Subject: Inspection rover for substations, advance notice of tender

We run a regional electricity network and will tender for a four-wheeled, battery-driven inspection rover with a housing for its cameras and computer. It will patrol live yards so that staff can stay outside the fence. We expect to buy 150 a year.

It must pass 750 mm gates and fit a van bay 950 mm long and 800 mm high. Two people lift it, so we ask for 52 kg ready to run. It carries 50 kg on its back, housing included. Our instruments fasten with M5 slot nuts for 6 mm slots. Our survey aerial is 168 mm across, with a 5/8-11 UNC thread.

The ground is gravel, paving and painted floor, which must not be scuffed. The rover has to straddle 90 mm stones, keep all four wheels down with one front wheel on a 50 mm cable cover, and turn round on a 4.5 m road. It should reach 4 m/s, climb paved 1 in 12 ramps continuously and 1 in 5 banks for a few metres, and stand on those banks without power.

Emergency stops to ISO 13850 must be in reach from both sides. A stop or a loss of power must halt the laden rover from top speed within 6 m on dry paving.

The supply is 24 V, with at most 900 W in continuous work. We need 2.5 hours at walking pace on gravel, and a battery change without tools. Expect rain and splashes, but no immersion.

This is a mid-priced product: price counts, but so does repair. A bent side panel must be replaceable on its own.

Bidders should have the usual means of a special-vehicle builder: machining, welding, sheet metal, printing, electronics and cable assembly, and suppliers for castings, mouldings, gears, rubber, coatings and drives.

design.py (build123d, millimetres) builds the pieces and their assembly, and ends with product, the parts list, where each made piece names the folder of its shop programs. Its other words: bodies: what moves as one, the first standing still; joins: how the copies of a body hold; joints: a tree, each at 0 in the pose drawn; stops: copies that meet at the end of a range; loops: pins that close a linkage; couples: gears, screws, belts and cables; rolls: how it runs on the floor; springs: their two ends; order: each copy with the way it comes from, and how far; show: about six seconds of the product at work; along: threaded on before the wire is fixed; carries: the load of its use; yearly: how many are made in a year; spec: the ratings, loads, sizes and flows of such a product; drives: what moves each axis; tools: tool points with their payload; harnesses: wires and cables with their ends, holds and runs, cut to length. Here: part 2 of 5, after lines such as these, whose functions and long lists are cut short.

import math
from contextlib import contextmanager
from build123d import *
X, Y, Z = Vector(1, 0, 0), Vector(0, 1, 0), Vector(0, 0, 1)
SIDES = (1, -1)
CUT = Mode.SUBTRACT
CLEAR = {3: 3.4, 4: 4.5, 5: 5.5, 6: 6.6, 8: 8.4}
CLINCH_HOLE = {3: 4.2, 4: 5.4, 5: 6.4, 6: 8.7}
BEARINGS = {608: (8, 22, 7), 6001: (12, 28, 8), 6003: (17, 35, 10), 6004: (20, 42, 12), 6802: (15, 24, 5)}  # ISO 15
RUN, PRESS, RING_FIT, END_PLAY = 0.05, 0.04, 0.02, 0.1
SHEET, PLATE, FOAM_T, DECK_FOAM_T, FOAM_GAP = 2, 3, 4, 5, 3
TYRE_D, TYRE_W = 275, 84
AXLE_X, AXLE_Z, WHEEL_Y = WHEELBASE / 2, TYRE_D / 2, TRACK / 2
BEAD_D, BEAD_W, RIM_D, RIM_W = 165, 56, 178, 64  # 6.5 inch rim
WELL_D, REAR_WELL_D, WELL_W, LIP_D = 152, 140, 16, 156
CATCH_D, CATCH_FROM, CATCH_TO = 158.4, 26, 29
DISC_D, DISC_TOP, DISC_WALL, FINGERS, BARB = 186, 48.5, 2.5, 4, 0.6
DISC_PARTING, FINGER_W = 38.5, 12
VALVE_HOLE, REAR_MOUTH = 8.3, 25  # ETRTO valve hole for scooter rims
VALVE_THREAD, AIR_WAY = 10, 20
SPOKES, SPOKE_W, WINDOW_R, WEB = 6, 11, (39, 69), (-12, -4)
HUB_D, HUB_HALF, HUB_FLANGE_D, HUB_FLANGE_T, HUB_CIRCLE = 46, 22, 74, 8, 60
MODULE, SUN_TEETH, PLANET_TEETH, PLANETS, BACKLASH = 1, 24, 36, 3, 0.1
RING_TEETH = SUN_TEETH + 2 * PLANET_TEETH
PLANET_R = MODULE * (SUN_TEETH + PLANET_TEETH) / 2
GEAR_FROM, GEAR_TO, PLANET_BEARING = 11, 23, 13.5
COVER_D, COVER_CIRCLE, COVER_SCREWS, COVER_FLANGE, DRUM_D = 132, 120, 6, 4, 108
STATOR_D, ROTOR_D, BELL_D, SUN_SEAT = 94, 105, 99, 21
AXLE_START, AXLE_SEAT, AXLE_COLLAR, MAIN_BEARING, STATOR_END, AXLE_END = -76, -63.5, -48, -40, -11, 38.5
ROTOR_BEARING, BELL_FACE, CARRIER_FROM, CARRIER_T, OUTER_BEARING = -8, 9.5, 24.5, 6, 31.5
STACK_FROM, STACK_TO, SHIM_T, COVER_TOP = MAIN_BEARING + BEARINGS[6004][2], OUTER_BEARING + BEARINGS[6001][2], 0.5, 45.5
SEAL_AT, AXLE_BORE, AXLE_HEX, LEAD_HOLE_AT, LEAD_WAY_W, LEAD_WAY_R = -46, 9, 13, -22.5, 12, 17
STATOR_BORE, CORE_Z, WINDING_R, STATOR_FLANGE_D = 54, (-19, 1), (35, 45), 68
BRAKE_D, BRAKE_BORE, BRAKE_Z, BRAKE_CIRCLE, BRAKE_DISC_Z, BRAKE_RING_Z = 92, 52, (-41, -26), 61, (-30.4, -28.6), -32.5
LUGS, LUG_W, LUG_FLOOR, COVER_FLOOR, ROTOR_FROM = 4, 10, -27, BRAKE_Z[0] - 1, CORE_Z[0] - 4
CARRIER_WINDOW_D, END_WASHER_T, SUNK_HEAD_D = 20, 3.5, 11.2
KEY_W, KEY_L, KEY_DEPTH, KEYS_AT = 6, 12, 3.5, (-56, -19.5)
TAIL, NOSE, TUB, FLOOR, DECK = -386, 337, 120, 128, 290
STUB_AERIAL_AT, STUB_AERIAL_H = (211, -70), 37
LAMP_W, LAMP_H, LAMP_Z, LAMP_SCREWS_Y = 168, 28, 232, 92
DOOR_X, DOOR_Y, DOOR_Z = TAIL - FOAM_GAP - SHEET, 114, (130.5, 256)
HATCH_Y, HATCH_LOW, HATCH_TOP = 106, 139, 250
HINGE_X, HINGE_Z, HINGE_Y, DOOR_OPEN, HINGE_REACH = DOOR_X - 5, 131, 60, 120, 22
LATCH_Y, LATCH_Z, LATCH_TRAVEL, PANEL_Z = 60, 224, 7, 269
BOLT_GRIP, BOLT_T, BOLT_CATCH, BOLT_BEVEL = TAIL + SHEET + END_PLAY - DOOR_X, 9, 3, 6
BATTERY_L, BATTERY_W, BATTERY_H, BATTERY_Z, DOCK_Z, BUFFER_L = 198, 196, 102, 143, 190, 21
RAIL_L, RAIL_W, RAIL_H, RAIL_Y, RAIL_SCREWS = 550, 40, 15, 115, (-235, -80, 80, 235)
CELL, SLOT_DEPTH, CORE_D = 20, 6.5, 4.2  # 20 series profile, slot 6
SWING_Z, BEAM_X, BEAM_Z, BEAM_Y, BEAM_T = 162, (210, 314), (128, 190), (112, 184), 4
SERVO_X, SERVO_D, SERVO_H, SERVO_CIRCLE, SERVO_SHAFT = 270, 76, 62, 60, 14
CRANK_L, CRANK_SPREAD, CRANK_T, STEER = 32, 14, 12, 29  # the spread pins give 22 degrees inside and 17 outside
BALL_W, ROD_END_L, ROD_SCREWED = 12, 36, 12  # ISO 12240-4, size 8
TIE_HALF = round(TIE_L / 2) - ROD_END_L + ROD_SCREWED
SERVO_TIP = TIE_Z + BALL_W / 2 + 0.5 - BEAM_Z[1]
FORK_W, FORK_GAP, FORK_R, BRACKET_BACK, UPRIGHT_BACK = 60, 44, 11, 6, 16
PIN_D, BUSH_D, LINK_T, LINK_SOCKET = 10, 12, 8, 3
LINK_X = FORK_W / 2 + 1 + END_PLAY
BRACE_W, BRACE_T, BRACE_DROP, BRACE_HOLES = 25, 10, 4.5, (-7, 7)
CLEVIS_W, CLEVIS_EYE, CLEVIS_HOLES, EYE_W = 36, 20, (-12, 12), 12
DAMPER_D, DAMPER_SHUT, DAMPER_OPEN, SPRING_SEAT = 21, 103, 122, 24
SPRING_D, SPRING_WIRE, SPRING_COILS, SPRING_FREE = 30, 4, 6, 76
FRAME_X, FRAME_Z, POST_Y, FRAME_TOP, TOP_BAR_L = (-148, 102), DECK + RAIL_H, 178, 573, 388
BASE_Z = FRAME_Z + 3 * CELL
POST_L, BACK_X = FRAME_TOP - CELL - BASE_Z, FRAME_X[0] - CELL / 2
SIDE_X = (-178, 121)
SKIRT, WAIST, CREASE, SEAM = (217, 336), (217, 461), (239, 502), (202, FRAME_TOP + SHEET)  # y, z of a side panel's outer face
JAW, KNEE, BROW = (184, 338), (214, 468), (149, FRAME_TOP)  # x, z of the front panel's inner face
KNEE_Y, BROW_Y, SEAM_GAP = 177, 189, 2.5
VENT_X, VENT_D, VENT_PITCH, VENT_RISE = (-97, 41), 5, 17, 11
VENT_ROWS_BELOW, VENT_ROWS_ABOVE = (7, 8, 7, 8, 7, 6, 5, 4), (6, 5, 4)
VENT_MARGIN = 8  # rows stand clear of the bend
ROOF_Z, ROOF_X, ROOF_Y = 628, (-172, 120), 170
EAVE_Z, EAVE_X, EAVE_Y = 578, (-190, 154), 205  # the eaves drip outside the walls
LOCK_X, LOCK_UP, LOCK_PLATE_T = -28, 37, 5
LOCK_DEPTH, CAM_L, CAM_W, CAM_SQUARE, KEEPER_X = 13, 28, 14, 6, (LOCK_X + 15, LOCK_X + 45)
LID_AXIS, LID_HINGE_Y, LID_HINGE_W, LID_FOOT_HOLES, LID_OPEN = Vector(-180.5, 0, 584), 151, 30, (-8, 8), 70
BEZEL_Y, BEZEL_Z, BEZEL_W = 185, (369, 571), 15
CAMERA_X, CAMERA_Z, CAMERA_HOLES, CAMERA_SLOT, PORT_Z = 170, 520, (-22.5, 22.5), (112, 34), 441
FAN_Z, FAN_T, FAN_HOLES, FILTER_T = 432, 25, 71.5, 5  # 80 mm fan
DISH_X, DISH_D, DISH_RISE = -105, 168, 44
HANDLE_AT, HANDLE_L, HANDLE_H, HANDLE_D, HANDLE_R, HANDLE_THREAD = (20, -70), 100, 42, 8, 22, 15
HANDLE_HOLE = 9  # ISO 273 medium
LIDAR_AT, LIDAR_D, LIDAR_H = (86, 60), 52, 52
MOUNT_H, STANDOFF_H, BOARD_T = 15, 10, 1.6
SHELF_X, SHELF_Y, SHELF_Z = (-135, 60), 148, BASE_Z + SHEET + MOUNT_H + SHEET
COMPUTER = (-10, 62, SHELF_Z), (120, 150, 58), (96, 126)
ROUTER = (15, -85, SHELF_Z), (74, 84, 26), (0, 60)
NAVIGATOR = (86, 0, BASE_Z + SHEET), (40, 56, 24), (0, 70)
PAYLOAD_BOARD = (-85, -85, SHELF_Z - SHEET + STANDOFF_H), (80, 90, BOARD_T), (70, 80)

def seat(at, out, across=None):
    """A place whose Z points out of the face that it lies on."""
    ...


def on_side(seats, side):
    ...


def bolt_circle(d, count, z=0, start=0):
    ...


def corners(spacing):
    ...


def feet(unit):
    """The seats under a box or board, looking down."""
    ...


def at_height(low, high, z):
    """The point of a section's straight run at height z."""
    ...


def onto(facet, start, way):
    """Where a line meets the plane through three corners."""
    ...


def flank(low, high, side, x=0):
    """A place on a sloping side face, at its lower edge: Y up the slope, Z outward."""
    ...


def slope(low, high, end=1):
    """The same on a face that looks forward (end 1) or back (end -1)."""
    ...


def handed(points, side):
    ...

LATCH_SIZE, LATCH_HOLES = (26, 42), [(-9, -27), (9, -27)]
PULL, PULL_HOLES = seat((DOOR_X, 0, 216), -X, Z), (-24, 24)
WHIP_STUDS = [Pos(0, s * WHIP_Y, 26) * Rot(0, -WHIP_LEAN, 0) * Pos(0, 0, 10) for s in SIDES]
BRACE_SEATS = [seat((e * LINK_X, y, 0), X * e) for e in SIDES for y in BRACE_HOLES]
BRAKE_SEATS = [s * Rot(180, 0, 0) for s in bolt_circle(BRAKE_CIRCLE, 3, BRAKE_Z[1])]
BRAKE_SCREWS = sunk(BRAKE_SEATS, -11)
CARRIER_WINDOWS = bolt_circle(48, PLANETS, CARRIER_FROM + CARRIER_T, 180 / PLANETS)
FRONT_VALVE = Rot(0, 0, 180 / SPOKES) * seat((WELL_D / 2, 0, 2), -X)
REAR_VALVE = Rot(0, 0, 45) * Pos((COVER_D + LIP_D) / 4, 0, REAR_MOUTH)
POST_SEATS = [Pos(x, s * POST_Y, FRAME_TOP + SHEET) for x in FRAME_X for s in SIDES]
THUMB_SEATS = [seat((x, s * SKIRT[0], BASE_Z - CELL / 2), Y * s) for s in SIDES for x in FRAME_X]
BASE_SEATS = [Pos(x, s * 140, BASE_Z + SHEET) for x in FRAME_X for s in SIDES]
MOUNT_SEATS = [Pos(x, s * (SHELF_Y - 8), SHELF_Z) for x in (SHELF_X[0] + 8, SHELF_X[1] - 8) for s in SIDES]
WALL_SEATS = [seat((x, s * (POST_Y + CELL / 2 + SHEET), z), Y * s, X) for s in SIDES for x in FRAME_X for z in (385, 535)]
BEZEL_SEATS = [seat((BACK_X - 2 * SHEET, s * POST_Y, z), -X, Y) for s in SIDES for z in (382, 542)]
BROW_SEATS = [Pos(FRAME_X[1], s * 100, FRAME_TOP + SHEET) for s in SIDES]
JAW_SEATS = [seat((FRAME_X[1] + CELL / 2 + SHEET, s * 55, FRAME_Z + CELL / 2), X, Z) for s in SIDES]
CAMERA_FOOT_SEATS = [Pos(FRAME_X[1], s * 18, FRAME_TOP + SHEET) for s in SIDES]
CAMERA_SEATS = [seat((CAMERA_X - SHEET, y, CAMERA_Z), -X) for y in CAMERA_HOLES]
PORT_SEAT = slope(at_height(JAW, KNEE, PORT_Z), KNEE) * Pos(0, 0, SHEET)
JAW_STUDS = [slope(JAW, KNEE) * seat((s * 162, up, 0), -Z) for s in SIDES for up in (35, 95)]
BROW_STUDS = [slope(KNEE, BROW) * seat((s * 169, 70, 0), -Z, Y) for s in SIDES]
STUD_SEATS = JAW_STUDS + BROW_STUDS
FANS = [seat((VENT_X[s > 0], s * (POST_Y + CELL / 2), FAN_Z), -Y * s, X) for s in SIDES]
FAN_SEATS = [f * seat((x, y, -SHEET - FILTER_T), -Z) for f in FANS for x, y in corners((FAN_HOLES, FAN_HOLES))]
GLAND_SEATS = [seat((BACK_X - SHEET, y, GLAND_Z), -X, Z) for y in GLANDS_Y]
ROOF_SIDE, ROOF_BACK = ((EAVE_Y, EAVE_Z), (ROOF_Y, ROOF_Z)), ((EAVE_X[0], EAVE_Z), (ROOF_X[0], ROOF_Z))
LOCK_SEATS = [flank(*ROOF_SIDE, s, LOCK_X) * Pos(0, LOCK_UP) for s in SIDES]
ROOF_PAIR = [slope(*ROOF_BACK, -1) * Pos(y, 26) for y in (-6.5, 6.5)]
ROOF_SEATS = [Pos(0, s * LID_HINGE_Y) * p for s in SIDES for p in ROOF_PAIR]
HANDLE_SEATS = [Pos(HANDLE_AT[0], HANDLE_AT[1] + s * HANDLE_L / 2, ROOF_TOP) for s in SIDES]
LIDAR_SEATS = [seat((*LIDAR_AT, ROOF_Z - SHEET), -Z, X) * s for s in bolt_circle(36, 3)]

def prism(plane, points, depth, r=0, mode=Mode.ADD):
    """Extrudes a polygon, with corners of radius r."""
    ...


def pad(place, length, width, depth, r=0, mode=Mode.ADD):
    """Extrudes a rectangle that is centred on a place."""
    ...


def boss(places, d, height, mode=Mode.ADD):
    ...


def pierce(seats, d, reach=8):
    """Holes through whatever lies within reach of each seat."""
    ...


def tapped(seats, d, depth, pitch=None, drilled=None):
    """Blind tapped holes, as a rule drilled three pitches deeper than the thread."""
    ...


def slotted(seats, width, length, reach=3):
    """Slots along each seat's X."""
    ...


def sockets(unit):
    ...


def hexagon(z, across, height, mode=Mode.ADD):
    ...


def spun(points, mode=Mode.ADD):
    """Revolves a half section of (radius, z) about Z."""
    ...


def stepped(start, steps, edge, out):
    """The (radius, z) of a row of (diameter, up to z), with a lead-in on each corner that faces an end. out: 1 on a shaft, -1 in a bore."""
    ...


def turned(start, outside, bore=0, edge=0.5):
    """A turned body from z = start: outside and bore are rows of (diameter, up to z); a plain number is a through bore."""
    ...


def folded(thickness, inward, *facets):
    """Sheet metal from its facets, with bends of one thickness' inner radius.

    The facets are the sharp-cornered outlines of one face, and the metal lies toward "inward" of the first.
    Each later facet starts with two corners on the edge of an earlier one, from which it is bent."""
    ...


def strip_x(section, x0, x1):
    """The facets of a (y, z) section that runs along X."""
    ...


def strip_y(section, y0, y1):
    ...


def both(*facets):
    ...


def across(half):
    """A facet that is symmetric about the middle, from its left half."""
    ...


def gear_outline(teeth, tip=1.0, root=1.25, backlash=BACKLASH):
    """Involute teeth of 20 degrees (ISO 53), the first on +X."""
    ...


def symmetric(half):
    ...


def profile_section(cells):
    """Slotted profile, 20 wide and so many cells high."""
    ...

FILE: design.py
def make_steering_crank():
    with BuildPart() as crank:
        prism(Plane.XY, [(15, 13), (-CRANK_L - 10, CRANK_SPREAD + 12), (-CRANK_L - 10, -CRANK_SPREAD - 12), (15, -13)], CRANK_T, 9)
        spun([(0, 0), *stepped(0, [(SERVO_SHAFT, CRANK_T)], 0.5, -1), (0, CRANK_T)], CUT)
        pad(Pos(4.65, 0), 9.3, 5, CRANK_T, mode=CUT)  # DIN 6885 keyway
        pierce([Pos(-CRANK_L, s * CRANK_SPREAD) for s in SIDES], 8, CRANK_T)
    return crank.part


def make_tie_rod():
    with BuildPart() as tie:
        turned(-TIE_HALF, [(8, 22 - TIE_HALF), (10, TIE_HALF - 22), (8, TIE_HALF)])
    return tie.part


def make_damper_bar():
    back, front = BEAM_X[0] + BEAM_T - AXLE_X, BEAM_X[1] - BEAM_T - AXLE_X
    with BuildPart() as bar:
        turned(back, [(14, -EYE_W / 2 - END_PLAY), (PIN_D - RUN, front)])
        tapped([Pos(0, 0, front), seat((0, 0, back), -Z)], 6, 12)
    return bar.part


def make_sleeve(d, bore, length):
    with BuildPart() as sleeve:
        turned(0, [(d, length)], bore, 0.3)
    return sleeve.part


def make_bar_sleeve():
    return make_sleeve(14, PIN_D + 0.2, BEAM_X[1] - BEAM_T - AXLE_X - EYE_W / 2 - END_PLAY)


# ---------------------------------------------------------------- Suspension."""Makes one stiff arm of the two lower links, which take the wheel's push and pull."""
    with BuildPart() as brace:
        Box(2 * LINK_X, BRACE_W, BRACE_T)
        tapped(BRACE_SEATS, 5, 14)
    return brace.part


def make_link_pin():
    half = LINK_X + LINK_SOCKET
    with BuildPart() as pin:
        turned(-half, [(PIN_D - RUN, half)], edge=0.3)
        tapped([seat((0, 0, s * half), Z * s) for s in SIDES], 6, 13)
    return pin.part


def make_eye_spacer():
    return make_sleeve(14, PIN_D + 0.2, (FORK_GAP - EYE_W) / 2 - 2 * END_PLAY)


def make_clevis():
    with BuildPart() as clevis:
        with BuildSketch():
            Rectangle(CLEVIS_EYE, 2 * FORK_R, align=(Align.MAX, Align.CENTER))
            Circle(FORK_R)
        extrude(amount=CLEVIS_W / 2, both=True)
        pad(seat((-FORK_R, 0, 0), X, Y), 3 * FORK_R, EYE_W + 0.4, 2 * FORK_R, mode=CUT)
        pierce([Pos()], 8.1, CLEVIS_W)
        tapped([seat((-CLEVIS_EYE, 0, z), -X) for z in CLEVIS_HOLES], 5, 11)
    return clevis.part


def make_spring(eyes):
    with BuildPart() as spring:
        turned(0, [(SPRING_D, math.dist(*eyes) - 2 * SPRING_SEAT)], SPRING_D - 2 * SPRING_WIRE, 0)
    return spring.part


# ---------------------------------------------------------------- Wheels and hub motors

RIM_CATCH = [(LIP_D, CATCH_FROM), (CATCH_D, CATCH_TO), (LIP_D, RIM_W / 2)]
PLANET_SHOULDER = PLANET_BEARING + BEARINGS[608][2]
PLANET_BORE = [(BEARINGS[608][1] - RING_FIT / 2, PLANET_SHOULDER), (19, GEAR_TO)]
BORE_GROOVE, PIN_GROOVE = (23, 1.1), (7.6, 0.9)  # diameter and width, DIN 472 22 x 1 and DIN 471 8 x 0.8
FRONT_RIM_BORE = [(LIP_D, WEB[0]), (HUB_D, WEB[1]), (WELL_D - 8, -WEB[0]), *RIM_CATCH]


def rim_outside(well):
    return [(RIM_D, -BEAD_W / 2), (BEAD_D, -WELL_W / 2), (well, WELL_W / 2), (BEAD_D, BEAD_W / 2), (RIM_D, RIM_W / 2)]


def make_front_rim():
    with BuildPart() as rim:
        turned(-RIM_W / 2, rim_outside(WELL_D), FRONT_RIM_BORE)
        with BuildSketch(Plane.XY.offset(WEB[0])) as windows:
            Circle(WINDOW_R[1])
            Circle(WINDOW_R[0], mode=CUT)
            with PolarLocations(WINDOW_R[0], SPOKES):
                Rectangle(WINDOW_R[1], SPOKE_W, mode=CUT)
            fillet(windows.vertices(), 5)
        extrude(amount=WEB[1] - WEB[0], mode=CUT)
        pierce(bolt_circle(HUB_CIRCLE, SPOKES, WEB[1]), CLEAR[5])
        pierce([FRONT_VALVE], VALVE_HOLE, 6)
    return rim.part


def make_front_hub():
    _, outer, width = BEARINGS[6003]
    with BuildPart() as hub:
        turned(-HUB_HALF, [(HUB_D, WEB[0] - HUB_FLANGE_T), (HUB_FLANGE_D, WEB[0]), (HUB_D - RUN, HUB_HALF)],
               [(outer - RING_FIT, width - HUB_HALF), (outer - 4, HUB_HALF - width), (outer - RING_FIT, HUB_HALF)])
        pierce(bolt_circle(HUB_CIRCLE, SPOKES, WEB[0]), 5)
    return hub.part


def make_bearing_spacer():
    return make_sleeve(22, 17.2, 2 * (HUB_HALF - BEARINGS[6003][2]))


def make_wheel_disc():
    edge, lip, under, foot = DISC_D / 2, LIP_D / 2, DISC_TOP - DISC_WALL, RIM_W / 2
    with BuildPart() as disc:
        spun([(lip - 1.6, 45), (lip - 1.3, CATCH_FROM + 0.3), (lip - 0.5, CATCH_FROM + 0.3), (lip + BARB, CATCH_TO - 1.1),
              (lip + BARB, CATCH_TO - 0.7), (lip - 0.1, CATCH_TO), (lip - 0.1, foot), (lip + BARB + 0.1, foot), (lip + BARB + 0.3, 45)])
        with BuildSketch(Plane.XY.offset(45)):
            with PolarLocations(lip, FINGERS):
                Rectangle(10, FINGER_W)
        extrude(amount=20, dir=-Z, taper=1, mode=Mode.INTERSECT)
        spun([(0, DISC_TOP), (0, under), (68, under), (edge - 8.3, 41.5), (edge - 8.1, foot), (edge - 6.7, foot), (edge - 6.5, DISC_PARTING),
              (edge, DISC_PARTING), (edge - 0.05, DISC_PARTING + 1.8), (edge - 1.5, DISC_PARTING + 3), (69, DISC_TOP)])
        with BuildSketch(Plane.XY.offset(DISC_TOP)) as rib:
            RegularPolygon(54, 3, rotation=30)
            fillet(rib.vertices(), 3)
            RegularPolygon(44, 3, rotation=30, mode=CUT)
        extrude(amount=0.6)
        with BuildSketch(Plane(Rot(0, 0, 45) * Pos(edge + 1, 0, DISC_TOP))):  # pry notch
            Rectangle(10, 12)
        extrude(amount=DISC_TOP - DISC_PARTING, dir=-Z, taper=2, mode=CUT)
    return disc.part


def make_rear_rim():
    with BuildPart() as rim:
        turned(-RIM_W / 2, rim_outside(REAR_WELL_D), [(LIP_D, -GEAR_FROM - 4), (COVER_D, -GEAR_FROM), (DRUM_D, GEAR_FROM), (COVER_D, REAR_MOUTH), *RIM_CATCH])
        pierce(bolt_circle(COVER_CIRCLE, COVER_SCREWS), CLEAR[5], GEAR_FROM)
        tapped([REAR_VALVE], 8, VALVE_THREAD, 1, AIR_WAY)  # drilled on into the well
    return rim.part


INNER_COVER_OUTSIDE = [(BRAKE_BORE, COVER_FLOOR - 3), (DRUM_D + 5, -GEAR_FROM - 8), (COVER_D - RUN, -GEAR_FROM)]
INNER_COVER_BORE = [(36, MAIN_BEARING), (BEARINGS[6004][1] - RING_FIT, STACK_FROM), (DRUM_D, -GEAR_FROM)]
BEARING_BOSS_D = BRAKE_BORE - 2


def make_inner_cover():
    with BuildPart() as cover:
        turned(SEAL_AT, INNER_COVER_OUTSIDE, INNER_COVER_BORE)
        with BuildSketch(Plane.XY.offset(COVER_FLOOR)):  # room for the brake
            Circle(DRUM_D / 2)
            Circle(BEARING_BOSS_D / 2, mode=CUT)
        extrude(amount=STACK_FROM - COVER_FLOOR, mode=CUT)
        pierce(bolt_circle(COVER_CIRCLE, COVER_SCREWS, -GEAR_FROM), 5)
    return cover.part


def make_outer_cover():
    edge, face, top, seat_r = (COVER_D - RUN) / 2, GEAR_TO + COVER_FLANGE, COVER_TOP, BEARINGS[6001][1] / 2
    shoulder = STACK_TO + SHIM_T + END_PLAY
    with BuildPart() as cover:
        spun([(0, top), (0, top - 1.5), (11, top - 1.5), (11, shoulder), (seat_r, shoulder), (seat_r, 32.5), (seat_r + 0.5, 32), (42, 32),
              (51, GEAR_TO + 1.5), (51, GEAR_TO), (edge - 0.5, GEAR_TO), (edge, GEAR_TO + 0.5), (edge, face), (54, face), (44, 35.5),
              (25, 37), (22, top)])
        pierce(bolt_circle(COVER_CIRCLE, COVER_SCREWS, GEAR_TO), CLEAR[5])
    return cover.part


def make_hub_axle():
    with BuildPart() as axle:
        turned(AXLE_START, [(16, AXLE_SEAT), (20 - 0.02, AXLE_COLLAR), (25, MAIN_BEARING), (20, STATOR_END - 0.5), (15, OUTER_BEARING - 0.8),
                            (12, AXLE_END)], [(AXLE_BORE, LEAD_HOLE_AT + 5), (0, AXLE_END)], 0.3)
        with BuildSketch(Plane.XY.offset(CARRIER_FROM - 1)):
            Circle(10)
            RegularPolygon(AXLE_HEX / 2 - RUN, 6, major_radius=False, mode=CUT)
        extrude(amount=OUTER_BEARING - CARRIER_FROM + 1, mode=CUT)
        with BuildSketch(Plane.YZ.offset(10 - KEY_DEPTH)):  # DIN 6885 keyseats
            with Locations(*[(0, z) for z in KEYS_AT]):
                SlotOverall(KEY_L, KEY_W, rotation=90)
        extrude(amount=KEY_DEPTH, mode=CUT)
        boss([seat((0, 0, LEAD_HOLE_AT), -X)], 8, 11, CUT)
        tapped([Pos(0, 0, AXLE_END)], 5, 14)  # ends 1 short of the stack, which the screw clamps whatever its length
    return axle.part


def make_stator_hub():
    """Carries stator and brake. Their leads lie in an open channel, and the window leaves the axle's lead hole in view when the hub is home."""
    with BuildPart() as hub:
        turned(STACK_FROM, [(26, STACK_FROM + 0.8), (BRAKE_BORE - RUN, BRAKE_Z[1]), (STATOR_FLANGE_D, CORE_Z[0]), (STATOR_BORE - RUN, STATOR_END)],
               20 + RING_FIT, 0.3)
        for inner, outer, top in ((0, LEAD_WAY_R, STATOR_END), (LEAD_WAY_R, STATOR_FLANGE_D / 2, CORE_Z[0])):
            with BuildSketch(Plane.XY.offset(STACK_FROM)):
                SlotCenterPoint((-(inner + outer) / 2, 0), (-outer, 0), LEAD_WAY_W)
            extrude(amount=top - STACK_FROM, mode=CUT)
        pad(Pos(6.4, 0, STACK_FROM), 12.8, KEY_W, STATOR_END - STACK_FROM, mode=CUT)  # DIN 6885 keyway
        pierce(BRAKE_SEATS, 3)
    return hub.part


def make_brake_ring():
    """Bonded into the rotor's open end; its notches turn the brake's friction disc."""
    with BuildPart() as ring:
        turned(BRAKE_RING_Z, [(ROTOR_D, ROTOR_FROM), (BELL_D - RUN, CORE_Z[0] - 0.5)], STATOR_D + 1, 0.3)
        for turn in range(LUGS // 2):
            pad(Pos(0, 0, BRAKE_RING_Z) * Rot(0, 0, 360 * turn / LUGS), ROTOR_D, LUG_W, LUG_FLOOR - BRAKE_RING_Z, mode=CUT)
    return ring.part


def make_stator_collar():
    with BuildPart() as collar:
        turned(STATOR_END, [(25, STATOR_END + 1.5), (17.5, ROTOR_BEARING)], 15.1, 0.3)
    return collar.part


def make_end_washer():
    hole, head = CLEAR[5] / 2, SUNK_HEAD_D / 2
    with BuildPart() as washer:
        spun([(hole, 0), *stepped(0, [(16.5, END_WASHER_T)], 0.3, 1), (head, END_WASHER_T), (hole, END_WASHER_T - head + hole)])
    return washer.part


def make_rotor_bell():
    _, outer, width = BEARINGS[6802]
    with BuildPart() as bell:
        turned(ROTOR_BEARING, [(32, BELL_FACE - 4.5), (BELL_D - RUN, BELL_FACE - 1.5), (ROTOR_D, BELL_FACE)],
               [(outer - RING_FIT / 2, ROTOR_BEARING + 2 * width), (SUN_SEAT, BELL_FACE)], 0.3)
        pierce(bolt_circle(66, 6, BELL_FACE), 16)
    return bell.part


def make_rotor_sleeve():
    return make_sleeve(17, 15.1, CARRIER_FROM - ROTOR_BEARING - 2 * BEARINGS[6802][2])


def make_sun_gear():
    with BuildPart() as sun:
        turned(BELL_FACE - 6.5, [(SUN_SEAT + PRESS, BELL_FACE + 1)], edge=0.3)
        extrude(Pos(0, 0, BELL_FACE) * gear_outline(SUN_TEETH), GEAR_TO - BELL_FACE, dir=Z)
        pierce([Pos()], 17.5, GEAR_TO)
    return sun.part


def make_planet_gear():
    with BuildPart() as planet:
        extrude(Pos(0, 0, GEAR_FROM) * gear_outline(PLANET_TEETH), GEAR_TO - GEAR_FROM, dir=Z)
        spun([(0, GEAR_FROM), *stepped(GEAR_FROM, PLANET_BORE, 0.5, -1), (0, GEAR_TO)], CUT)
        boss([Pos(0, 0, PLANET_BEARING)], BORE_GROOVE[0], -BORE_GROOVE[1], CUT)
    return planet.part


def make_planet_pin():
    bore = BEARINGS[608][0]
    seat_d = bore + 0.005  # k5
    with BuildPart() as pin:
        turned(PLANET_BEARING - 2, [(seat_d, PLANET_BEARING - PIN_GROOVE[1]), (PIN_GROOVE[0], PLANET_BEARING), (seat_d, PLANET_SHOULDER),
                                    (11, CARRIER_FROM), (bore + PRESS, CARRIER_FROM + CARRIER_T)], edge=0.3)
    return pin.part


def make_planet_carrier():
    with BuildPart() as carrier:
        turned(CARRIER_FROM, [(2 * PLANET_R + 18, CARRIER_FROM + CARRIER_T), (17, OUTER_BEARING)], edge=0.3)
        hexagon(CARRIER_FROM, AXLE_HEX, OUTER_BEARING - CARRIER_FROM, CUT)
        pierce(bolt_circle(2 * PLANET_R, PLANETS, CARRIER_FROM), BEARINGS[608][0])
        pierce(CARRIER_WINDOWS, CARRIER_WINDOW_D)
    return carrier.part


# ---------------------------------------------------------------- Housing

CROSS_BEAM_L = 2 * (SKIRT[0] - SHEET)
CORNER_X = SIDE_X[1] + SEAM_GAP
CORNER_FOOT, CORNER_PEAK = Vector(CORNER_X, *SKIRT), Vector(CORNER_X, *CREASE)
CORNER_KNEE, CORNER_BROW = Vector(KNEE[0], KNEE_Y, KNEE[1]), Vector(BROW[0], BROW_Y, BROW[1])
CORNER_JAW = onto((CORNER_FOOT, CORNER_PEAK, CORNER_KNEE), (JAW[0], 0, JAW[1]), Y)
CORNER_SEAM = onto((CORNER_PEAK, CORNER_KNEE, CORNER_BROW), (0, *at_height(CREASE, SEAM, FRAME_TOP)), X)


def make_cross_beam():
    with BuildPart() as beam:
        extrude(profile_section(3), CROSS_BEAM_L / 2, both=True)
        pierce([seat((0, 0, s * POST_Y), Y) for s in SIDES], CLEAR[5], 2 * CELL)
        boss([seat((0, CELL, s * CROSS_BEAM_L / 2), Z * s) for s in SIDES], 5, -14, CUT)
    return beam.part


def make_post():
    with BuildPart() as post:
        extrude(profile_section(1), POST_L / 2, both=True)
        boss([seat((0, 0, s * POST_L / 2), Z * s) for s in SIDES], 5, -16, CUT)
    return post.part


def make_top_bar():
    with BuildPart() as bar:
        extrude(profile_section(1), TOP_BAR_L / 2, both=True)
        pierce([seat((0, 0, s * POST_Y), Y) for s in SIDES], CLEAR[5], CELL)
    return bar.part


def make_base_plate():
    with BuildPart() as plate:
        pad(Pos(sum(FRAME_X) / 2, 0, BASE_Z), FRAME_X[1] - FRAME_X[0] + CELL - 1, 2 * POST_Y - CELL - 1, SHEET, 3)
        pad(Pos(sum(FRAME_X) / 2, 0, BASE_Z), FRAME_X[1] - FRAME_X[0] - CELL - 1, 2 * POST_Y + CELL - 1, SHEET, 3)
        pierce(BASE_SEATS, CLEAR[5])
        pierce(MOUNT_SEATS, CLEAR[4], 25)
        pierce(feet(NAVIGATOR), CLINCH_HOLE[4])
    return plate.part


def make_shelf():
    with BuildPart() as shelf:
        pad(Pos(sum(SHELF_X) / 2, 0, SHELF_Z), SHELF_X[1] - SHELF_X[0], 2 * SHELF_Y, -SHEET, 6)
        pierce(MOUNT_SEATS + feet(COMPUTER) + feet(ROUTER), CLEAR[4])
        pierce(feet(PAYLOAD_BOARD), CLINCH_HOLE[3], 12)
        pad(Pos(COMPUTER[0]), 76, 106, -SHEET, 8, CUT)  # lets air under the computer
    return shelf.part


def make_side_panel(side=1):
    back, front = SIDE_X
    shoulder = [(back, *CREASE), (front, *CREASE), (CORNER_SEAM.X - SEAM_GAP, *SEAM), (back - 5, *SEAM)]
    tabs = [strip_x([SEAM, (POST_Y - 9, SEAM[1])], x - 14, x + 14)[0] for x in FRAME_X]
    with BuildPart() as panel:
        folded(SHEET, -Y * side, *[handed(f, side) for f in (*strip_x([SKIRT, WAIST, CREASE], back, front), shoulder, *tabs)])
        pierce(on_side(THUMB_SEATS + POST_SEATS, side), CLEAR[5])
        for x in VENT_X:
            below, above = flank(SKIRT, WAIST, side, x) * Pos(0, WAIST[1] - SKIRT[1]), flank(WAIST, CREASE, side, x)
            pierce([face * Pos((k - (count - 1) / 2) * VENT_PITCH, way * (VENT_MARGIN + row * VENT_RISE))
                    for face, way, rows in ((below, -1, VENT_ROWS_BELOW), (above, 1, VENT_ROWS_ABOVE))
                    for row, count in enumerate(rows) for k in range(count)], VENT_D, 3)
    return panel.part


def make_front_panel():
    beam = FRAME_X[1] + CELL / 2
    lower = across([CORNER_JAW, CORNER_KNEE])
    upper = [*lower[1:3], *across([CORNER_BROW])[::-1]]
    under = [(JAW[0], -170, JAW[1]), (JAW[0], 170, JAW[1]), (beam, 170, JAW[1]), (beam, -170, JAW[1])]
    with BuildPart() as panel:
        folded(SHEET, X, lower, upper, under, *strip_y([(beam, JAW[1]), (beam, FRAME_Z + 2)], -80, 80),
               *both(*strip_y([BROW, (FRAME_X[1] - 9, FRAME_TOP)], 40, 160)))
        pierce(BROW_SEATS + JAW_SEATS, CLEAR[5])
        pierce(STUD_SEATS, 4)
        pierce([PORT_SEAT], 12.2)
        with BuildSketch(Plane(slope(at_height(KNEE, BROW, CAMERA_Z - 0.5), BROW))):
            SlotOverall(*CAMERA_SLOT)
        extrude(amount=SHEET, mode=CUT)
    return panel.part


def make_corner_panel(side=1):
    def flange(start, end):
        edge = (end - start).normalized()
        low, high = start + edge * 22, end - edge * 22
        return [low, high, high - Y * 24, low - Y * 24]

    facets = ([CORNER_FOOT, CORNER_JAW, CORNER_KNEE, CORNER_PEAK], [CORNER_PEAK, CORNER_KNEE, CORNER_BROW, CORNER_SEAM],
              flange(CORNER_JAW, CORNER_KNEE), flange(CORNER_KNEE, CORNER_BROW))
    with BuildPart() as panel:
        folded(SHEET, -Y * side, *[handed(f, side) for f in facets])
        pierce(on_side(JAW_STUDS, side), CLEAR[4], 3)
        slotted([stud * Pos(-5, 0) for stud in on_side(BROW_STUDS, side)], CLEAR[4], CLEAR[4] + 10)
    return panel.part


def make_fan_wall(side=1):
    outer, (back, front) = POST_Y + CELL / 2 + SHEET, (FRAME_X[0] - CELL / 2, FRAME_X[1] + CELL / 2)
    over = LOCK_UP + CAM_W / 2 + END_PLAY + SHEET  # the lock's cam turns in under the lip
    eave, tip, lip = (tuple((flank(*ROOF_SIDE, 1) * Pos(0, up, -deep)).position)[1:] for up, deep in ((0, SHEET), (over, SHEET), (over, LOCK_DEPTH + 8)))
    knee = eave[1] + (tip[1] - eave[1]) * (outer - eave[0]) / (tip[0] - eave[0])
    outline = [(back, BASE_Z + 1), (front, BASE_Z + 1), (front, FRAME_TOP - CELL - 1), (front - CELL - 2, FRAME_TOP - CELL - 1),
               (KEEPER_X[1], FRAME_TOP), (KEEPER_X[1], knee), (KEEPER_X[0], knee), (KEEPER_X[0], FRAME_TOP),
               (back + CELL + 2, FRAME_TOP - CELL - 1), (back, FRAME_TOP - CELL - 1)]
    facets = [(x, outer, z) for x, z in outline], *strip_x([(outer, knee), tip, lip], *KEEPER_X)
    with BuildPart() as wall:
        folded(SHEET, -Y * side, *[handed(f, side) for f in facets])
        pierce(on_side(WALL_SEATS, side), CLEAR[5])
        for y in (8.5 * k for k in range(-4, 5)):  # finger guard
            slotted([fan * Pos(0, y) for fan in on_side(FANS, side)], 6, round(2 * math.sqrt(38 ** 2 - y ** 2)))
        pierce(on_side(FAN_SEATS, side), CLEAR[4])
    return wall.part


def make_rear_panel():
    with BuildPart() as panel:
        prism(Plane.YZ.offset(BACK_X - SHEET), symmetric([(BEZEL_Y, z) for z in BEZEL_Z]), SHEET, 2)
        pierce(BEZEL_SEATS, CLEAR[5])
        pierce(GLAND_SEATS, 20.3)  # EN 62444 gland, M20
    return panel.part


def make_bezel():
    with BuildPart() as bezel:
        face = Plane.YZ.offset(BACK_X - 2 * SHEET)
        prism(face, symmetric([(BEZEL_Y, z) for z in BEZEL_Z]), SHEET, 2)
        prism(face, symmetric([(BEZEL_Y - BEZEL_W, z) for z in (BEZEL_Z[0] + 8, BEZEL_Z[1] - BEZEL_W)]), SHEET, 2, CUT)
        pierce(BEZEL_SEATS, CLEAR[5])
    return bezel.part


def roof_holes():
    pierce([Pos(DISH_X, 0, ROOF_Z)], 16.5)
    pierce([Pos(*LIDAR_AT, ROOF_Z)], 20)
    pierce(HANDLE_SEATS, HANDLE_HOLE)
    pierce(LIDAR_SEATS, CLEAR[3])


def make_roof():
    mitre = 2  # filled with seam sealer before coating
    heel = at_height(*ROOF_BACK, EAVE_Z + 6)[0] + mitre, *at_height(*ROOF_SIDE, EAVE_Z + 6)
    ends = [[(x, mitre - ROOF_Y, ROOF_Z), (x, ROOF_Y - mitre, ROOF_Z), (low, EAVE_Y - mitre, EAVE_Z), (low, mitre - EAVE_Y, EAVE_Z)]
            for x, low in zip(ROOF_X, EAVE_X)]
    side = [(ROOF_X[0] + mitre, ROOF_Y, ROOF_Z), (ROOF_X[1] - mitre, ROOF_Y, ROOF_Z), (EAVE_X[1] - mitre, EAVE_Y, EAVE_Z), (LID_AXIS.X, EAVE_Y, EAVE_Z), heel]
    with BuildPart() as roof:
        folded(SHEET, -Z, across([(x, ROOF_Y, ROOF_Z) for x in ROOF_X]), *ends, *both(side))
        roof_holes()
        pierce(ROOF_SEATS, CLEAR[4])
        pierce(LOCK_SEATS, 16.2)
        pierce([lock * Pos(s * 24, 0) for lock in LOCK_SEATS for s in SIDES], 4.3)
    return roof.part


def make_sensor_plate():
    with BuildPart() as plate:
        pad(Pos(sum(ROOF_X) / 2, 0, ROOF_Z), ROOF_X[1] - ROOF_X[0] - 10, 2 * ROOF_Y - 10, SHEET, 6)
        roof_holes()
    return plate.part


def make_camera_gasket():
    """Closes the slot from behind, and grips the camera's body."""
    with BuildPart() as gasket:
        pad(Pos(), CAMERA_SLOT[0] + 16, CAMERA_SLOT[1] + 14, -SHEET, 10)
        pad(Pos(), 89.6, 29.2, -SHEET, 13.5, CUT)
    return gasket.part


def make_lock_plate():
    with BuildPart() as plate:
        with BuildSketch() as outline:
            Polygon(*symmetric([(20, -16), (44, 2), (28, 17)]), align=None)
            fillet(outline.vertices(), 5)
        extrude(amount=LOCK_PLATE_T)
        chamfer(plate.edges().group_by(Axis.Z)[-1], 2)
        boss([Pos(s * 24, 0) for s in SIDES], 3.8, -1.6)
        pierce([Pos()], 16.3)
    return plate.part

def make_camera_bracket():
    top = FRAME_TOP + SHEET
    with BuildPart() as bracket:
        folded(SHEET, -Z, *strip_y([(FRAME_X[1] - 9, top), (FRAME_X[1] + 20, top), (CAMERA_X, CAMERA_Z + 11), (CAMERA_X, CAMERA_Z - 9)], -29, 29))
        pierce(CAMERA_FOOT_SEATS, CLEAR[5])
        pierce(CAMERA_SEATS, CLEAR[3])
    return bracket.part


def make_aerial_seat():
    rim = DISH_D / 2 - 3
    with BuildPart() as bowl:
        spun([(8.3, 0), (36, 0), (36, 22), (rim, DISH_RISE - 2), (rim, DISH_RISE), (rim - 3, DISH_RISE), (33, 23.5), (33, 4), (8.3, 4)])
        boss([seat((-30, 0, 13), -X)], 13, 10, CUT)
    return bowl.part


def make_handle():
    half = HANDLE_L / 2
    with BuildPart() as handle:
        with BuildLine(Plane.YZ):
            FilletPolyline((-half, -HANDLE_THREAD), (-half, HANDLE_H), (half, HANDLE_H), (half, -HANDLE_THREAD), radius=HANDLE_R)
        with BuildSketch(Plane((0, -half, -HANDLE_THREAD))):
            Circle(HANDLE_D / 2)
        sweep()
    return handle.part


def make_board(unit, pegs=()):
    with BuildPart() as board:
        pad(Pos(), *unit[1], 3)
        pierce([Pos(x, y) for x, y in corners(unit[2])], 3.2)
        for peg in pegs:
            pierce([Pos(*peg)], 2.4)
    return board.part


# ---------------------------------------------------------------- Standard parts

BUTTON_HEADS = {3: (5.7, 1.65, 2), 4: (7.6, 2.2, 2.5), 5: (9.5, 2.75, 3), 6: (10.5, 3.3, 4), 10: (17.5, 5.5, 6)}  # ISO 7380
CAP_HEADS = {3: (5.5, 2.5), 4: (7, 3), 5: (8.5, 4), 8: (13, 6)}  # ISO 4762
CLINCH_BODY = {4: (7.9, 2), 5: (8.7, 2), 6: (11, 4)}


def shank(d, length):
    return [(0, -length), (d / 2 - 0.5, -length), (d / 2, 0.5 - length), (d / 2, 0)]


def make_button_screw(d, length):
    head, high, key = BUTTON_HEADS[d]
    with BuildPart() as screw:
        with BuildSketch(Plane.XZ):
            with BuildLine():
                Polyline((0.7 * key, high), (0, high), *shank(d, length), (head / 2, 0), (head / 2, 0.15 * high))
                RadiusArc((0.7 * key, high), (head / 2, 0.15 * high), 0.6 * head)
            make_face()
        revolve(axis=Axis.Z)
        hexagon(0.4 * high, key, high, CUT)
    return screw.part


def make_cap_screw(d, length):
    head, key = CAP_HEADS[d]
    with BuildPart() as screw:
        spun([*shank(d, length), (head / 2, 0), (head / 2, 0.9 * d), (head / 2 - 0.1 * d, d), (0, d)])
        hexagon(0.45 * d, key, d, CUT)
    return screw.part


def make_countersunk_screw():  # ISO 10642 M5x16
    with BuildPart() as screw:
        spun([*shank(5, 16)[:-1], (2.5, 2.5 - SUNK_HEAD_D / 2), (SUNK_HEAD_D / 2, 0), (0, 0)])
        hexagon(-1.9, 3, 2, CUT)
    return screw.part


def make_tapping_screw():
    with BuildPart() as screw:
        spun([(0, -13), (0.4, -13), (2.1, -9.6), (2.1, 0), (4, 0), (4, 2), (2.6, 3.5), (0, 3.5)])
        for turn in (0, 90):
            pad(Pos(0, 0, 1.6) * Rot(0, 0, turn), 4, 1, 2, mode=CUT)
    return screw.part


def make_nut(d, across_flats, height, collar=0):
    flat, corner = across_flats / 2, across_flats / math.sqrt(3)
    with BuildPart() as nut:
        hexagon(0, across_flats, height)
        spun([(0, 0), (flat - 0.1, 0), (corner + 0.1, 0.9 * (corner - flat)), (corner + 0.1, height - 0.9 * (corner - flat)),
              (flat - 0.1, height), (0, height)], Mode.INTERSECT)
        if collar:
            spun([(0, height), (0.94 * flat, height), (0.8 * flat, height + collar), (0, height + collar)])
        pierce([Pos()], d, height + collar)
    return nut.part


def make_ring(bore, outer, width):
    with BuildPart() as ring:
        turned(0, [(outer, width)], bore, 0)
    return ring.part


def make_bearing_ring(size, outer):
    bore, outside, width = BEARINGS[size]
    race = bore + 0.32 * (outside - bore)
    return make_ring(race + 0.4, outside, width) if outer else make_ring(bore, race, width)


def make_bush(bore, outer, length, flange_d, flange_t):
    with BuildPart() as bush:
        turned(-length, [(outer + PRESS, 0), (flange_d, flange_t)], bore, 0.3)
    return bush.part


def make_clinch_nut(d):
    with BuildPart() as nut:
        turned(-0.9, [(CLINCH_HOLE[d], 0), CLINCH_BODY[d]], d, 0)
    return nut.part


def make_slot_nut():
    with BuildPart() as nut:
        prism(Plane.YZ.offset(-5), symmetric([(2.9, -0.8), (2.9, -1.8), (5, -1.8), (5, -3.4), (2.6, -5.8)]), 10)
        pierce([Pos()], 5)
    return nut.part


def make_key():
    with BuildPart() as key:
        with BuildSketch():
            SlotOverall(KEY_L, KEY_W)
        extrude(amount=KEY_W)
    return key.part


def make_circlip(bore, outer, thickness, gap):
    with BuildPart() as clip:
        turned(0, [(outer, thickness)], bore, 0)
        pad(Pos(outer / 2, 0), outer, gap, thickness, mode=CUT)
    return clip.part


def make_o_ring(bore, cord):
    with BuildPart() as ring:
        with Locations((0, 0, 0.375 * cord)):
            Torus((bore + cord) / 2, cord / 2)
    return ring.part


def make_grommet(panel, bore):
    with BuildPart() as grommet:
        turned(-panel - 1.5, [(22.4, -panel), (20, 0), (22.4, 1.5)], [(15, -panel), (bore, 0), (15, 1.5)], 0.5)
    return grommet.part


def make_gland(bore):
    with BuildPart() as gland:
        spun([(bore / 2, -10), (10, -10), (10, 0), (10, 6), (12.5, 6), (12.5, 17), (11.5, 22), (8, 27), (bore / 2, 27)])
        hexagon(0, 26, 5)
    return gland.part


def make_gusset():
    with BuildPart() as gusset:
        prism(Plane.XZ.offset(-CELL / 2), [(0, 0), (30, 0), (30, 4), (4, 28), (0, 28)], CELL)
        pad(Pos(PLATE + 15, 0, PLATE), 30, CELL - 5, 30, mode=CUT)
        pierce([Pos(20, 0), seat((0, 0, CELL / 2), X)], CLEAR[5], PLATE)
    return gusset.part


def make_rail_cap():
    with BuildPart() as cap:
        prism(Plane.XZ.offset(-RAIL_W / 2), [(0, 0), (14, 0), (14, 6), (7, RAIL_H), (0, RAIL_H)], RAIL_W, 1)
        pad(seat((0, 0, 5.5), -X, Y), 8 + PRESS, 7 + PRESS, 10, 1)
    return cap.part


def make_thumb_screw():
    with BuildPart() as screw:
        spun([*shank(5, 12), (7.5, 0), (7.5, 3), (5, 5), (0, 5)])
        hexagon(2, 3, 3, CUT)
    return screw.part


def make_lock_barrel():
    with BuildPart() as barrel:
        turned(-LOCK_DEPTH, [(16, LOCK_PLATE_T), (20, LOCK_PLATE_T + 3)], [(11.1, LOCK_PLATE_T), (14.1, LOCK_PLATE_T + 3)])
    return barrel.part


def make_lock_core():
    """With its key in."""
    with BuildPart() as core:
        turned(-LOCK_DEPTH - END_PLAY, [(11, LOCK_PLATE_T), (14, LOCK_PLATE_T + 3)], edge=0)
        pad(Pos(0, 0, -LOCK_DEPTH), CAM_SQUARE, CAM_SQUARE, -SHEET)
        boss([Pos(0, 0, -LOCK_DEPTH - SHEET)], 4, 10, CUT)
        prism(Plane.YZ.offset(-1.25), symmetric([(3, LOCK_PLATE_T), (3, 19), (6, 25), (6, 39)]), 2.5, 1.5)
    return core.part


def make_lock_cam():
    with BuildPart() as cam:
        with BuildSketch():
            SlotCenterPoint(((CAM_L - CAM_W / 2) / 2, 0), (0, 0), CAM_W)
            Rectangle(CAM_SQUARE + 0.1, CAM_SQUARE + 0.1, mode=CUT)
        extrude(amount=-SHEET)
    return cam.part


def make_lid_hinge_foot():
    x, z, bar, half = LID_AXIS.X, LID_AXIS.Z, FRAME_X[0], LID_HINGE_W / 2
    opened = Pos(LID_AXIS) * Rot(0, -LID_OPEN, 0) * Pos(-LID_AXIS) * slope(*ROOF_BACK, -1)
    heel = [tuple((opened * Pos(0, up, -SHEET)).position)[::2] for up in (1, 8)]
    with BuildPart() as foot:
        prism(Plane.XZ.offset(-half), [(x, z + 3), (bar - 18, z + 3), (bar - 8, FRAME_TOP + PLATE), (bar + 9, FRAME_TOP + PLATE), (bar + 9, FRAME_TOP),
                                       (bar - 12, FRAME_TOP), (bar - 19, z - 4), *heel], LID_HINGE_W)
        pierce([seat(LID_AXIS, Y)], 12, 7.1)
        boss([seat(LID_AXIS - Y * half, Y)], 4, LID_HINGE_W)
        boss([seat(LID_AXIS + Y * s * 7.1, Y * s) for s in SIDES], 9, half - 7.1)
        pierce([Pos(bar, y, FRAME_TOP) for y in LID_FOOT_HOLES], CLEAR[5])
    return foot.part


def make_lid_hinge_leaf():
    inside = slope(*ROOF_BACK, -1) * Pos(0, 0, -SHEET)
    with BuildPart() as leaf:
        pad(inside * Pos(0, 25), LID_HINGE_W - 4, 20, -4, 2)
        pad(inside * Pos(0, 13), 14, 8, -4)
        boss([seat(LID_AXIS - Y * 7, Y)], 9, 14)
        pierce([seat(LID_AXIS, Y)], 4.05)
        pierce(ROOF_PAIR, 4)
    return leaf.part


def make_aerial_bolt():
    with BuildPart() as bolt:
        spun([*shank(15.875, 22.2), (0, 0)])
        hexagon(0, 23.8, 10)
    return bolt.part


def make_rubber_mount():
    with BuildPart() as mount:
        turned(0, [(15, MOUNT_H)], [(4, 7), (0, MOUNT_H - 7), (4, MOUNT_H)], 0)
    return mount.part


def make_buffer():
    with BuildPart() as buffer:
        turned(0, [(12, BUFFER_L)], [(4, 6.5), (0, BUFFER_L)], 0)
    return buffer.part


def make_tie_mount():
    with BuildPart() as mount:
        pad(Pos(), 19, 19, 1.5, 2)
        pad(Pos(), 10, 6, 5)
        pad(Pos(0, 0, 1.5), 5, 6, 2, mode=CUT)
    return mount.part


def make_rod_end():
    with BuildPart() as end:
        Cylinder(12, 9)
        boss([seat((8, 0, 0), X)], 8.5, 8)
        boss([seat((14, 0, 0), X)], 13, ROD_END_L - 14)
        boss([seat((ROD_END_L, 0, 0), X)], 8, -16, CUT)
        Sphere(8, mode=CUT)
    return end.part


def make_rod_end_ball():
    with BuildPart() as ball:
        Sphere(7.95)
        Cylinder(8, BALL_W, mode=Mode.INTERSECT)
        pierce([Pos()], 8.1)
    return ball.part


# ---------------------------------------------------------------- Bought units

def make_tyre():
    """Drawn unstretched: the beads are smaller than their seats. Each drops into the rim's well to be levered over the flange."""
    crown, side, bead = TYRE_D / 2, TYRE_W / 2, BEAD_D / 2 - 1
    with BuildPart() as tyre:
        with BuildSketch(Plane.XZ):
            with BuildLine():
                Line((bead, -BEAD_W / 2), (bead, BEAD_W / 2))
                for s in SIDES:
                    Polyline((bead, s * BEAD_W / 2), (RIM_D / 2 + 0.5, s * BEAD_W / 2), (RIM_D / 2 + 1, s * 34))
                    ThreePointArc((RIM_D / 2 + 1, s * 34), (108, s * side), (crown - 4.5, s * 24))
                ThreePointArc((crown - 4.5, -24), (crown, 0), (crown - 4.5, 24))
            make_face()
            with BuildLine():
                Polyline((95, 18), (bead, 18), (bead, -18), (95, -18))
                for s in SIDES:
                    ThreePointArc((95, s * 18), (108, s * (side - 9)), (crown - 15, s * 18))
                ThreePointArc((crown - 15, -18), (crown - 13, 0), (crown - 15, 18))
            make_face(mode=CUT)
            with Locations(*[(crown - drop, s * z) for z, drop in ((6, 0), (18, 2)) for s in SIDES]):
                Rectangle(6, 2.2, mode=CUT)
        revolve(axis=Axis.Z)
        with Locations(*[p * Pos(0, 0, s * 30) * Rot(0, -s * 52, 0) * Rot(s * 35, 0, 0) for p in bolt_circle(TYRE_D - 14, 20) for s in SIDES]):
            Box(7, 2.2, 24, mode=CUT)
    return tyre.part


def make_front_valve():
    with BuildPart() as valve:
        turned(-2.5, [(11.5, 0), (VALVE_HOLE + 0.5, 4.3), (10.5, 8), (7.7, 24)], [(3, 16), (0, 24)])
    return valve.part


def make_rear_valve():
    with BuildPart() as valve:
        turned(-8, [(8, 0), (7.7, 17)])
        hexagon(0, 10, 4)
        boss([Pos(0, 0, -8)], 3, 18, CUT)
    return valve.part


def make_stator():
    (low, high), (inner, outer) = CORE_Z, WINDING_R
    with BuildPart() as stator:
        turned(low, [(STATOR_D, high)], STATOR_BORE, 0)
        turned(low - 6, [(2 * outer, high + 3)], 2 * inner, 0)
        with Locations(*bolt_circle(STATOR_D - 10, 18, (low + high) / 2, 10)):
            Box(16, 2, 36, mode=CUT)
    return stator.part


def make_brake():
    """Coil, springs, armature and end plate as one; the friction disc runs in the gap."""
    gap = BRAKE_DISC_Z[0] - 0.1, BRAKE_DISC_Z[1] + 0.1
    with BuildPart() as brake:
        turned(BRAKE_Z[0], [(BRAKE_D, gap[0]), (70, gap[1]), (BRAKE_D, BRAKE_Z[1])], BRAKE_BORE, 0.3)
        pierce(BRAKE_SCREWS, CLEAR[3], 12)
        boss(BRAKE_SCREWS, 6, 5, CUT)
    return brake.part


def make_brake_disc():
    with BuildPart() as disc:
        with BuildSketch(Plane.XY.offset(BRAKE_DISC_Z[0])):
            Circle(BRAKE_D / 2)
            with PolarLocations(BRAKE_D / 2, LUGS):
                Rectangle(12, LUG_W - 0.1)
            Circle(35.3, mode=CUT)
        extrude(amount=BRAKE_DISC_Z[1] - BRAKE_DISC_Z[0])
    return disc.part


def make_rotor():
    with BuildPart() as rotor:
        turned(ROTOR_FROM, [(ROTOR_D, BELL_FACE - 1.5)], [(BELL_D, CORE_Z[0]), (STATOR_D + 1, CORE_Z[1]), (BELL_D, BELL_FACE - 1.5)], 0)
    return rotor.part


def make_ring_gear():
    with BuildPart() as ring:
        turned(GEAR_FROM, [(COVER_D - RUN, GEAR_TO)])
        extrude(Pos(0, 0, GEAR_FROM) * Rot(0, 0, 180 / RING_TEETH) * gear_outline(RING_TEETH, 1.25, 0.9, -BACKLASH), GEAR_TO, dir=Z, mode=CUT)
        pierce(bolt_circle(COVER_CIRCLE, COVER_SCREWS), CLEAR[5], GEAR_TO)
    return ring.part


def make_damper_body():
    with BuildPart() as body:
        Cylinder(8, EYE_W, rotation=(0, 90, 0))
        turned(6, [(11, 17), (DAMPER_D, 70)], [(0, DAMPER_SHUT - 64), (15, DAMPER_OPEN - 58), (8.1, 70)], 0)
        pierce([seat((0, 0, 0), X)], 8.1)
    return body.part


def make_damper_rod():
    with BuildPart() as rod:
        Cylinder(9, EYE_W, rotation=(0, 90, 0))
        turned(6, [(11, SPRING_SEAT - 4), (32, SPRING_SEAT), (DAMPER_D, SPRING_SEAT + 3), (8, 58), (14.9, 64)], edge=0)
        pierce([seat((0, 0, 0), X)], PIN_D + 0.05)
    return rod.part


def make_servo_case():
    with BuildPart() as case:
        turned(-2.5, [(40, 0), (SERVO_D, 28), (SERVO_D - 6, SERVO_H)], [(24.1, 12), (0, SERVO_H)], 1)
        boss(bolt_circle(SERVO_CIRCLE, 4, 0, 45), 5, 11, CUT)
        pad(seat((4, 30, 50), Y, X), 20, 18, 23, 2)
        sockets("Steering servo")
    return case.part


def make_servo_output():
    tip, shoulder = SERVO_TIP, SERVO_TIP + CRANK_T - 0.5
    with BuildPart() as output:
        turned(tip, [(SERVO_SHAFT - 0.02, shoulder), (24, 11.9)], [(5, tip + 13), (0, 11.9)])
        pad(Pos(6.5, 0, tip + 1), 5, 5, CRANK_T - 1.5)
    return output.part


def make_battery():
    with BuildPart() as battery:
        pad(seat((0, 0, BATTERY_H / 2), -X, Y), BATTERY_W, BATTERY_H, BATTERY_L, 5)
        pad(Pos(-BATTERY_L / 2, 0), BATTERY_L, BATTERY_W + 12, 8, 4)
        pad(seat((0, 0, DOCK_Z - BATTERY_Z), -X, Y), 44.4, 20.4, 14, 2, CUT)
        with BuildSketch(Plane(seat((0, 0, DOCK_Z - BATTERY_Z), -X, Y))):
            Rectangle(48.4, 24.4)
        extrude(amount=4, taper=35, mode=CUT)
        for s in SIDES:
            boss([seat((0, s * 32, DOCK_Z - BATTERY_Z), -X)], 12, 6, CUT)
        grip = seat((-BATTERY_L, 0, BATTERY_H / 2), X, Y)
        pad(grip, 96, 62, 26, 6, CUT)
        pad(grip, 100, 14, 7)  # the handle bridges its recess
    return battery.part


def make_dock():
    with BuildPart() as dock:
        pad(Pos(0, 0, -14), 44, 20, 30, 2)
        chamfer(dock.edges().group_by(Axis.Z)[0], 1.5)
        pad(Pos(), 76, 24, 4, 4)
        pierce([Pos(s * 32, 0) for s in SIDES], CLEAR[4])
        sockets("Battery dock")
    return dock.part


def has_ears(unit):
    return any(span > size for span, size in zip(unit[2], unit[1]))


def make_box(name, unit, fins=0, r=3):
    """A cased unit, with ears where its screws stand outside the case, or else with M4 holes in its base."""
    length, width, height = unit[1]
    with BuildPart() as box:
        pad(Pos(), length, width, height, r)
        chamfer(box.edges().group_by(Axis.Z)[-1], 1)
        for k in range(fins):
            pad(Pos(0, (k - (fins - 1) / 2) * 8, height), length * 0.6, 5, -8, mode=CUT)
        screws = [Pos(x, y) for x, y in corners(unit[2])]
        if has_ears(unit):
            pad(Pos(), *[span + 12 if span else 18 for span in unit[2]], PLATE, 4)
            pierce(screws, CLEAR[4])
        else:
            boss(screws, 4, 8, CUT)
        sockets(name)
    return box.part


def make_fan():
    with BuildPart() as fan:
        pad(Pos(), 80, 80, FAN_T, 4)
        boss([Pos(0, 0, 3)], 76, FAN_T, CUT)
        with BuildSketch():
            Circle(38)
            Circle(16, mode=CUT)
            Rectangle(80, 4, mode=CUT)
            Rectangle(4, 80, mode=CUT)
        extrude(amount=3, mode=CUT)
        boss([Pos()], 8, 18)
        boss([Pos(x, y) for x, y in corners((FAN_HOLES, FAN_HOLES))], CLEAR[4], FAN_T, CUT)
    return fan.part


def make_fan_filter():  # the frame, without its mat
    with BuildPart() as frame:
        pad(Pos(), 82, 82, FILTER_T, 4)
        for x, y in corners((32, 32)):
            pad(Pos(x, y), 30, 30, FILTER_T, 3, CUT)
        pierce([Pos(x, y) for x, y in corners((FAN_HOLES, FAN_HOLES))], CLEAR[4])
    return frame.part


def make_impeller():
    with BuildPart() as impeller:
        turned(3.5, [(32, FAN_T - 1)], [(8.1, 18.1), (0, FAN_T - 1)])
        with Locations(*[p * Rot(40, 0, 0) for p in bolt_circle(49, 7, 14)]):
            Box(23, 20, 1.2)
    return impeller.part


def make_stop_button():
    with BuildPart() as button:
        spun([(0, -26), (9.5, -26), (9.5, -12), (11, -12), (11, 0), (19, 0), (19, 2), (12, 4), (12, 8), (15, 8), (15, 14), (12, 17), (0, 18)])
    return button.part


def make_panel_fitting(head_d, head_h, behind, socket=0):
    """A switch or socket with an M16 x 1 body."""
    with BuildPart() as fitting:
        turned(-behind, [(14, -9), (16, 0), (head_d, head_h)], [(0, head_h - 9), (socket, head_h)] if socket else 0, 0.8)
    return fitting.part


def make_tail_plug():
    with BuildPart() as plug:
        turned(-8, [(12, 0), (15, 24)], edge=1)
        boss([seat((0, 0, 16), Y)], 11, 22)
    return plug.part


def make_lamp():
    with BuildPart() as lamp:
        pad(Pos(), 2 * LAMP_SCREWS_Y + 12, LAMP_H + 6, -16, 3)
        pad(Pos(), LAMP_W, LAMP_H, 5, 3)
        chamfer(lamp.edges().group_by(Axis.Z)[-1], 1.5)
        boss([Pos(s * LAMP_SCREWS_Y, 0) for s in SIDES], 4, -10, CUT)
    return lamp.part


def make_hinge_foot():
    top, swing = FLOOR - HINGE_Z, math.radians(DOOR_OPEN)
    stop = (DOOR_X - PLATE - HINGE_X - top * math.sin(swing)) / math.cos(swing)
    with BuildPart() as foot:
        pad(Pos((stop + HINGE_REACH + 7) / 2, 0, top), HINGE_REACH + 7 - stop, 50, -PLATE, 2)
        boss([seat((0, s * 13.1, 0), Y * s) for s in SIDES], 9.4, 11.9)
        boss([seat((0, -13.1, 0), Y)], 9.6, 26.2, CUT)
        boss([seat((0, -14, 0), Y)], 4, 28)
        pierce([Pos(HINGE_REACH, s * 15, top) for s in SIDES], CLEAR[4])
    return foot.part


def make_hinge_leaf():
    face = DOOR_X - HINGE_X
    with BuildPart() as leaf:
        pad(seat((face, 0, 14.5), -X, Y), 50, 17, PLATE, 2)
        prism(Plane.XZ.offset(-13), [(face - PLATE, 0), (face, 0), (face, 8), (face - PLATE, 8)], 26)
        boss([seat((0, -13, 0), Y)], 9.4, 26)
        pierce([seat((0, 0, 0), Y)], 4.1, 13)
        pierce([seat((face, s * 15, 15), X) for s in SIDES], CLEAR[4])
    return leaf.part


def make_latch_case():
    floor = -BOLT_GRIP - BOLT_T - 1.5
    with BuildPart() as case:
        pad(Pos(0, 0, 3), *LATCH_SIZE, -6, 2)
        pad(Pos(0, -4, -SHEET), 32, 56, -2, 2)
        pad(Pos(0, -6, floor), 32, 52, -floor - SHEET, 2)
        pad(Pos(0, 10, 0.1 - BOLT_GRIP), 14.2, 40, -BOLT_T - 0.2, mode=CUT)
        pad(Pos(0, 4 - LATCH_TRAVEL / 2, -BOLT_GRIP), 12.2, 10 + LATCH_TRAVEL, BOLT_GRIP + 4, mode=CUT)
        boss([Pos(x, y) for x, y in LATCH_HOLES], 3, -9, CUT)
    return case.part


def make_latch_bolt():
    """The bevel is twice as high as the catch, so that the hatch's edge meets it first."""
    tip, outer, inner = HATCH_TOP + BOLT_CATCH - LATCH_Z, -BOLT_GRIP, -BOLT_GRIP - BOLT_T
    with BuildPart() as bolt:
        prism(Plane.YZ.offset(-7), [(-2, outer), (-2, inner), (tip - BOLT_BEVEL, inner), (tip, outer - 0.5), (tip, outer)], 14)
        pad(Pos(0, 4, outer), 12, 10, BOLT_GRIP + 6)
    return bolt.part


def make_door_pull():
    with BuildPart() as pull:
        prism(Plane.XZ.offset(-8), symmetric([(30, 0), (27, 20)]), 16)
        fillet(pull.edges().filter_by(Axis.Y).group_by(Axis.Z)[-1], 8)
        prism(Plane.XZ.offset(-8), symmetric([(19, -5), (19, 15)]), 16, 4, CUT)
        boss([Pos(x, 0) for x in PULL_HOLES], 4, 8, CUT)
    return pull.part


def make_whip_base():
    with BuildPart() as base:
        prism(Plane.YZ.offset(-22), symmetric([(47, 0), (42, 22), (26, 30)]), 44)
        fillet(base.edges().filter_by_position(Axis.Z, 1, 40), 4)
        boss([Pos(0, s * 36) for s in SIDES], 4, 8, CUT)
        boss(WHIP_STUDS, 14, -10)
        boss(WHIP_STUDS, 6.35, 7)
        sockets("Whip base")
    return base.part


def make_whip():
    with BuildPart() as whip:
        spun([(0, 8), (3.175, 8), (3.175, 0), (6.5, 0), (6.5, 30), (4, 112), (2.5, 115), (0, 115)])
    return whip.part


def make_stub_aerial():
    with BuildPart() as aerial:
        spun([(0, -9), (6, -9), (6, 0), (9, 0), (9, 4), (6, 8), (5, STUB_AERIAL_H - 10), (2, STUB_AERIAL_H), (0, STUB_AERIAL_H)])
        sockets("Stub aerial")
    return aerial.part


def make_depth_camera():
    with BuildPart() as camera:
        with BuildSketch():
            SlotOverall(90, 25)
        extrude(amount=24)
        boss([Pos(x, 0) for x in CAMERA_HOLES], 3, 4, CUT)
        sockets("Depth camera")
    return camera.part
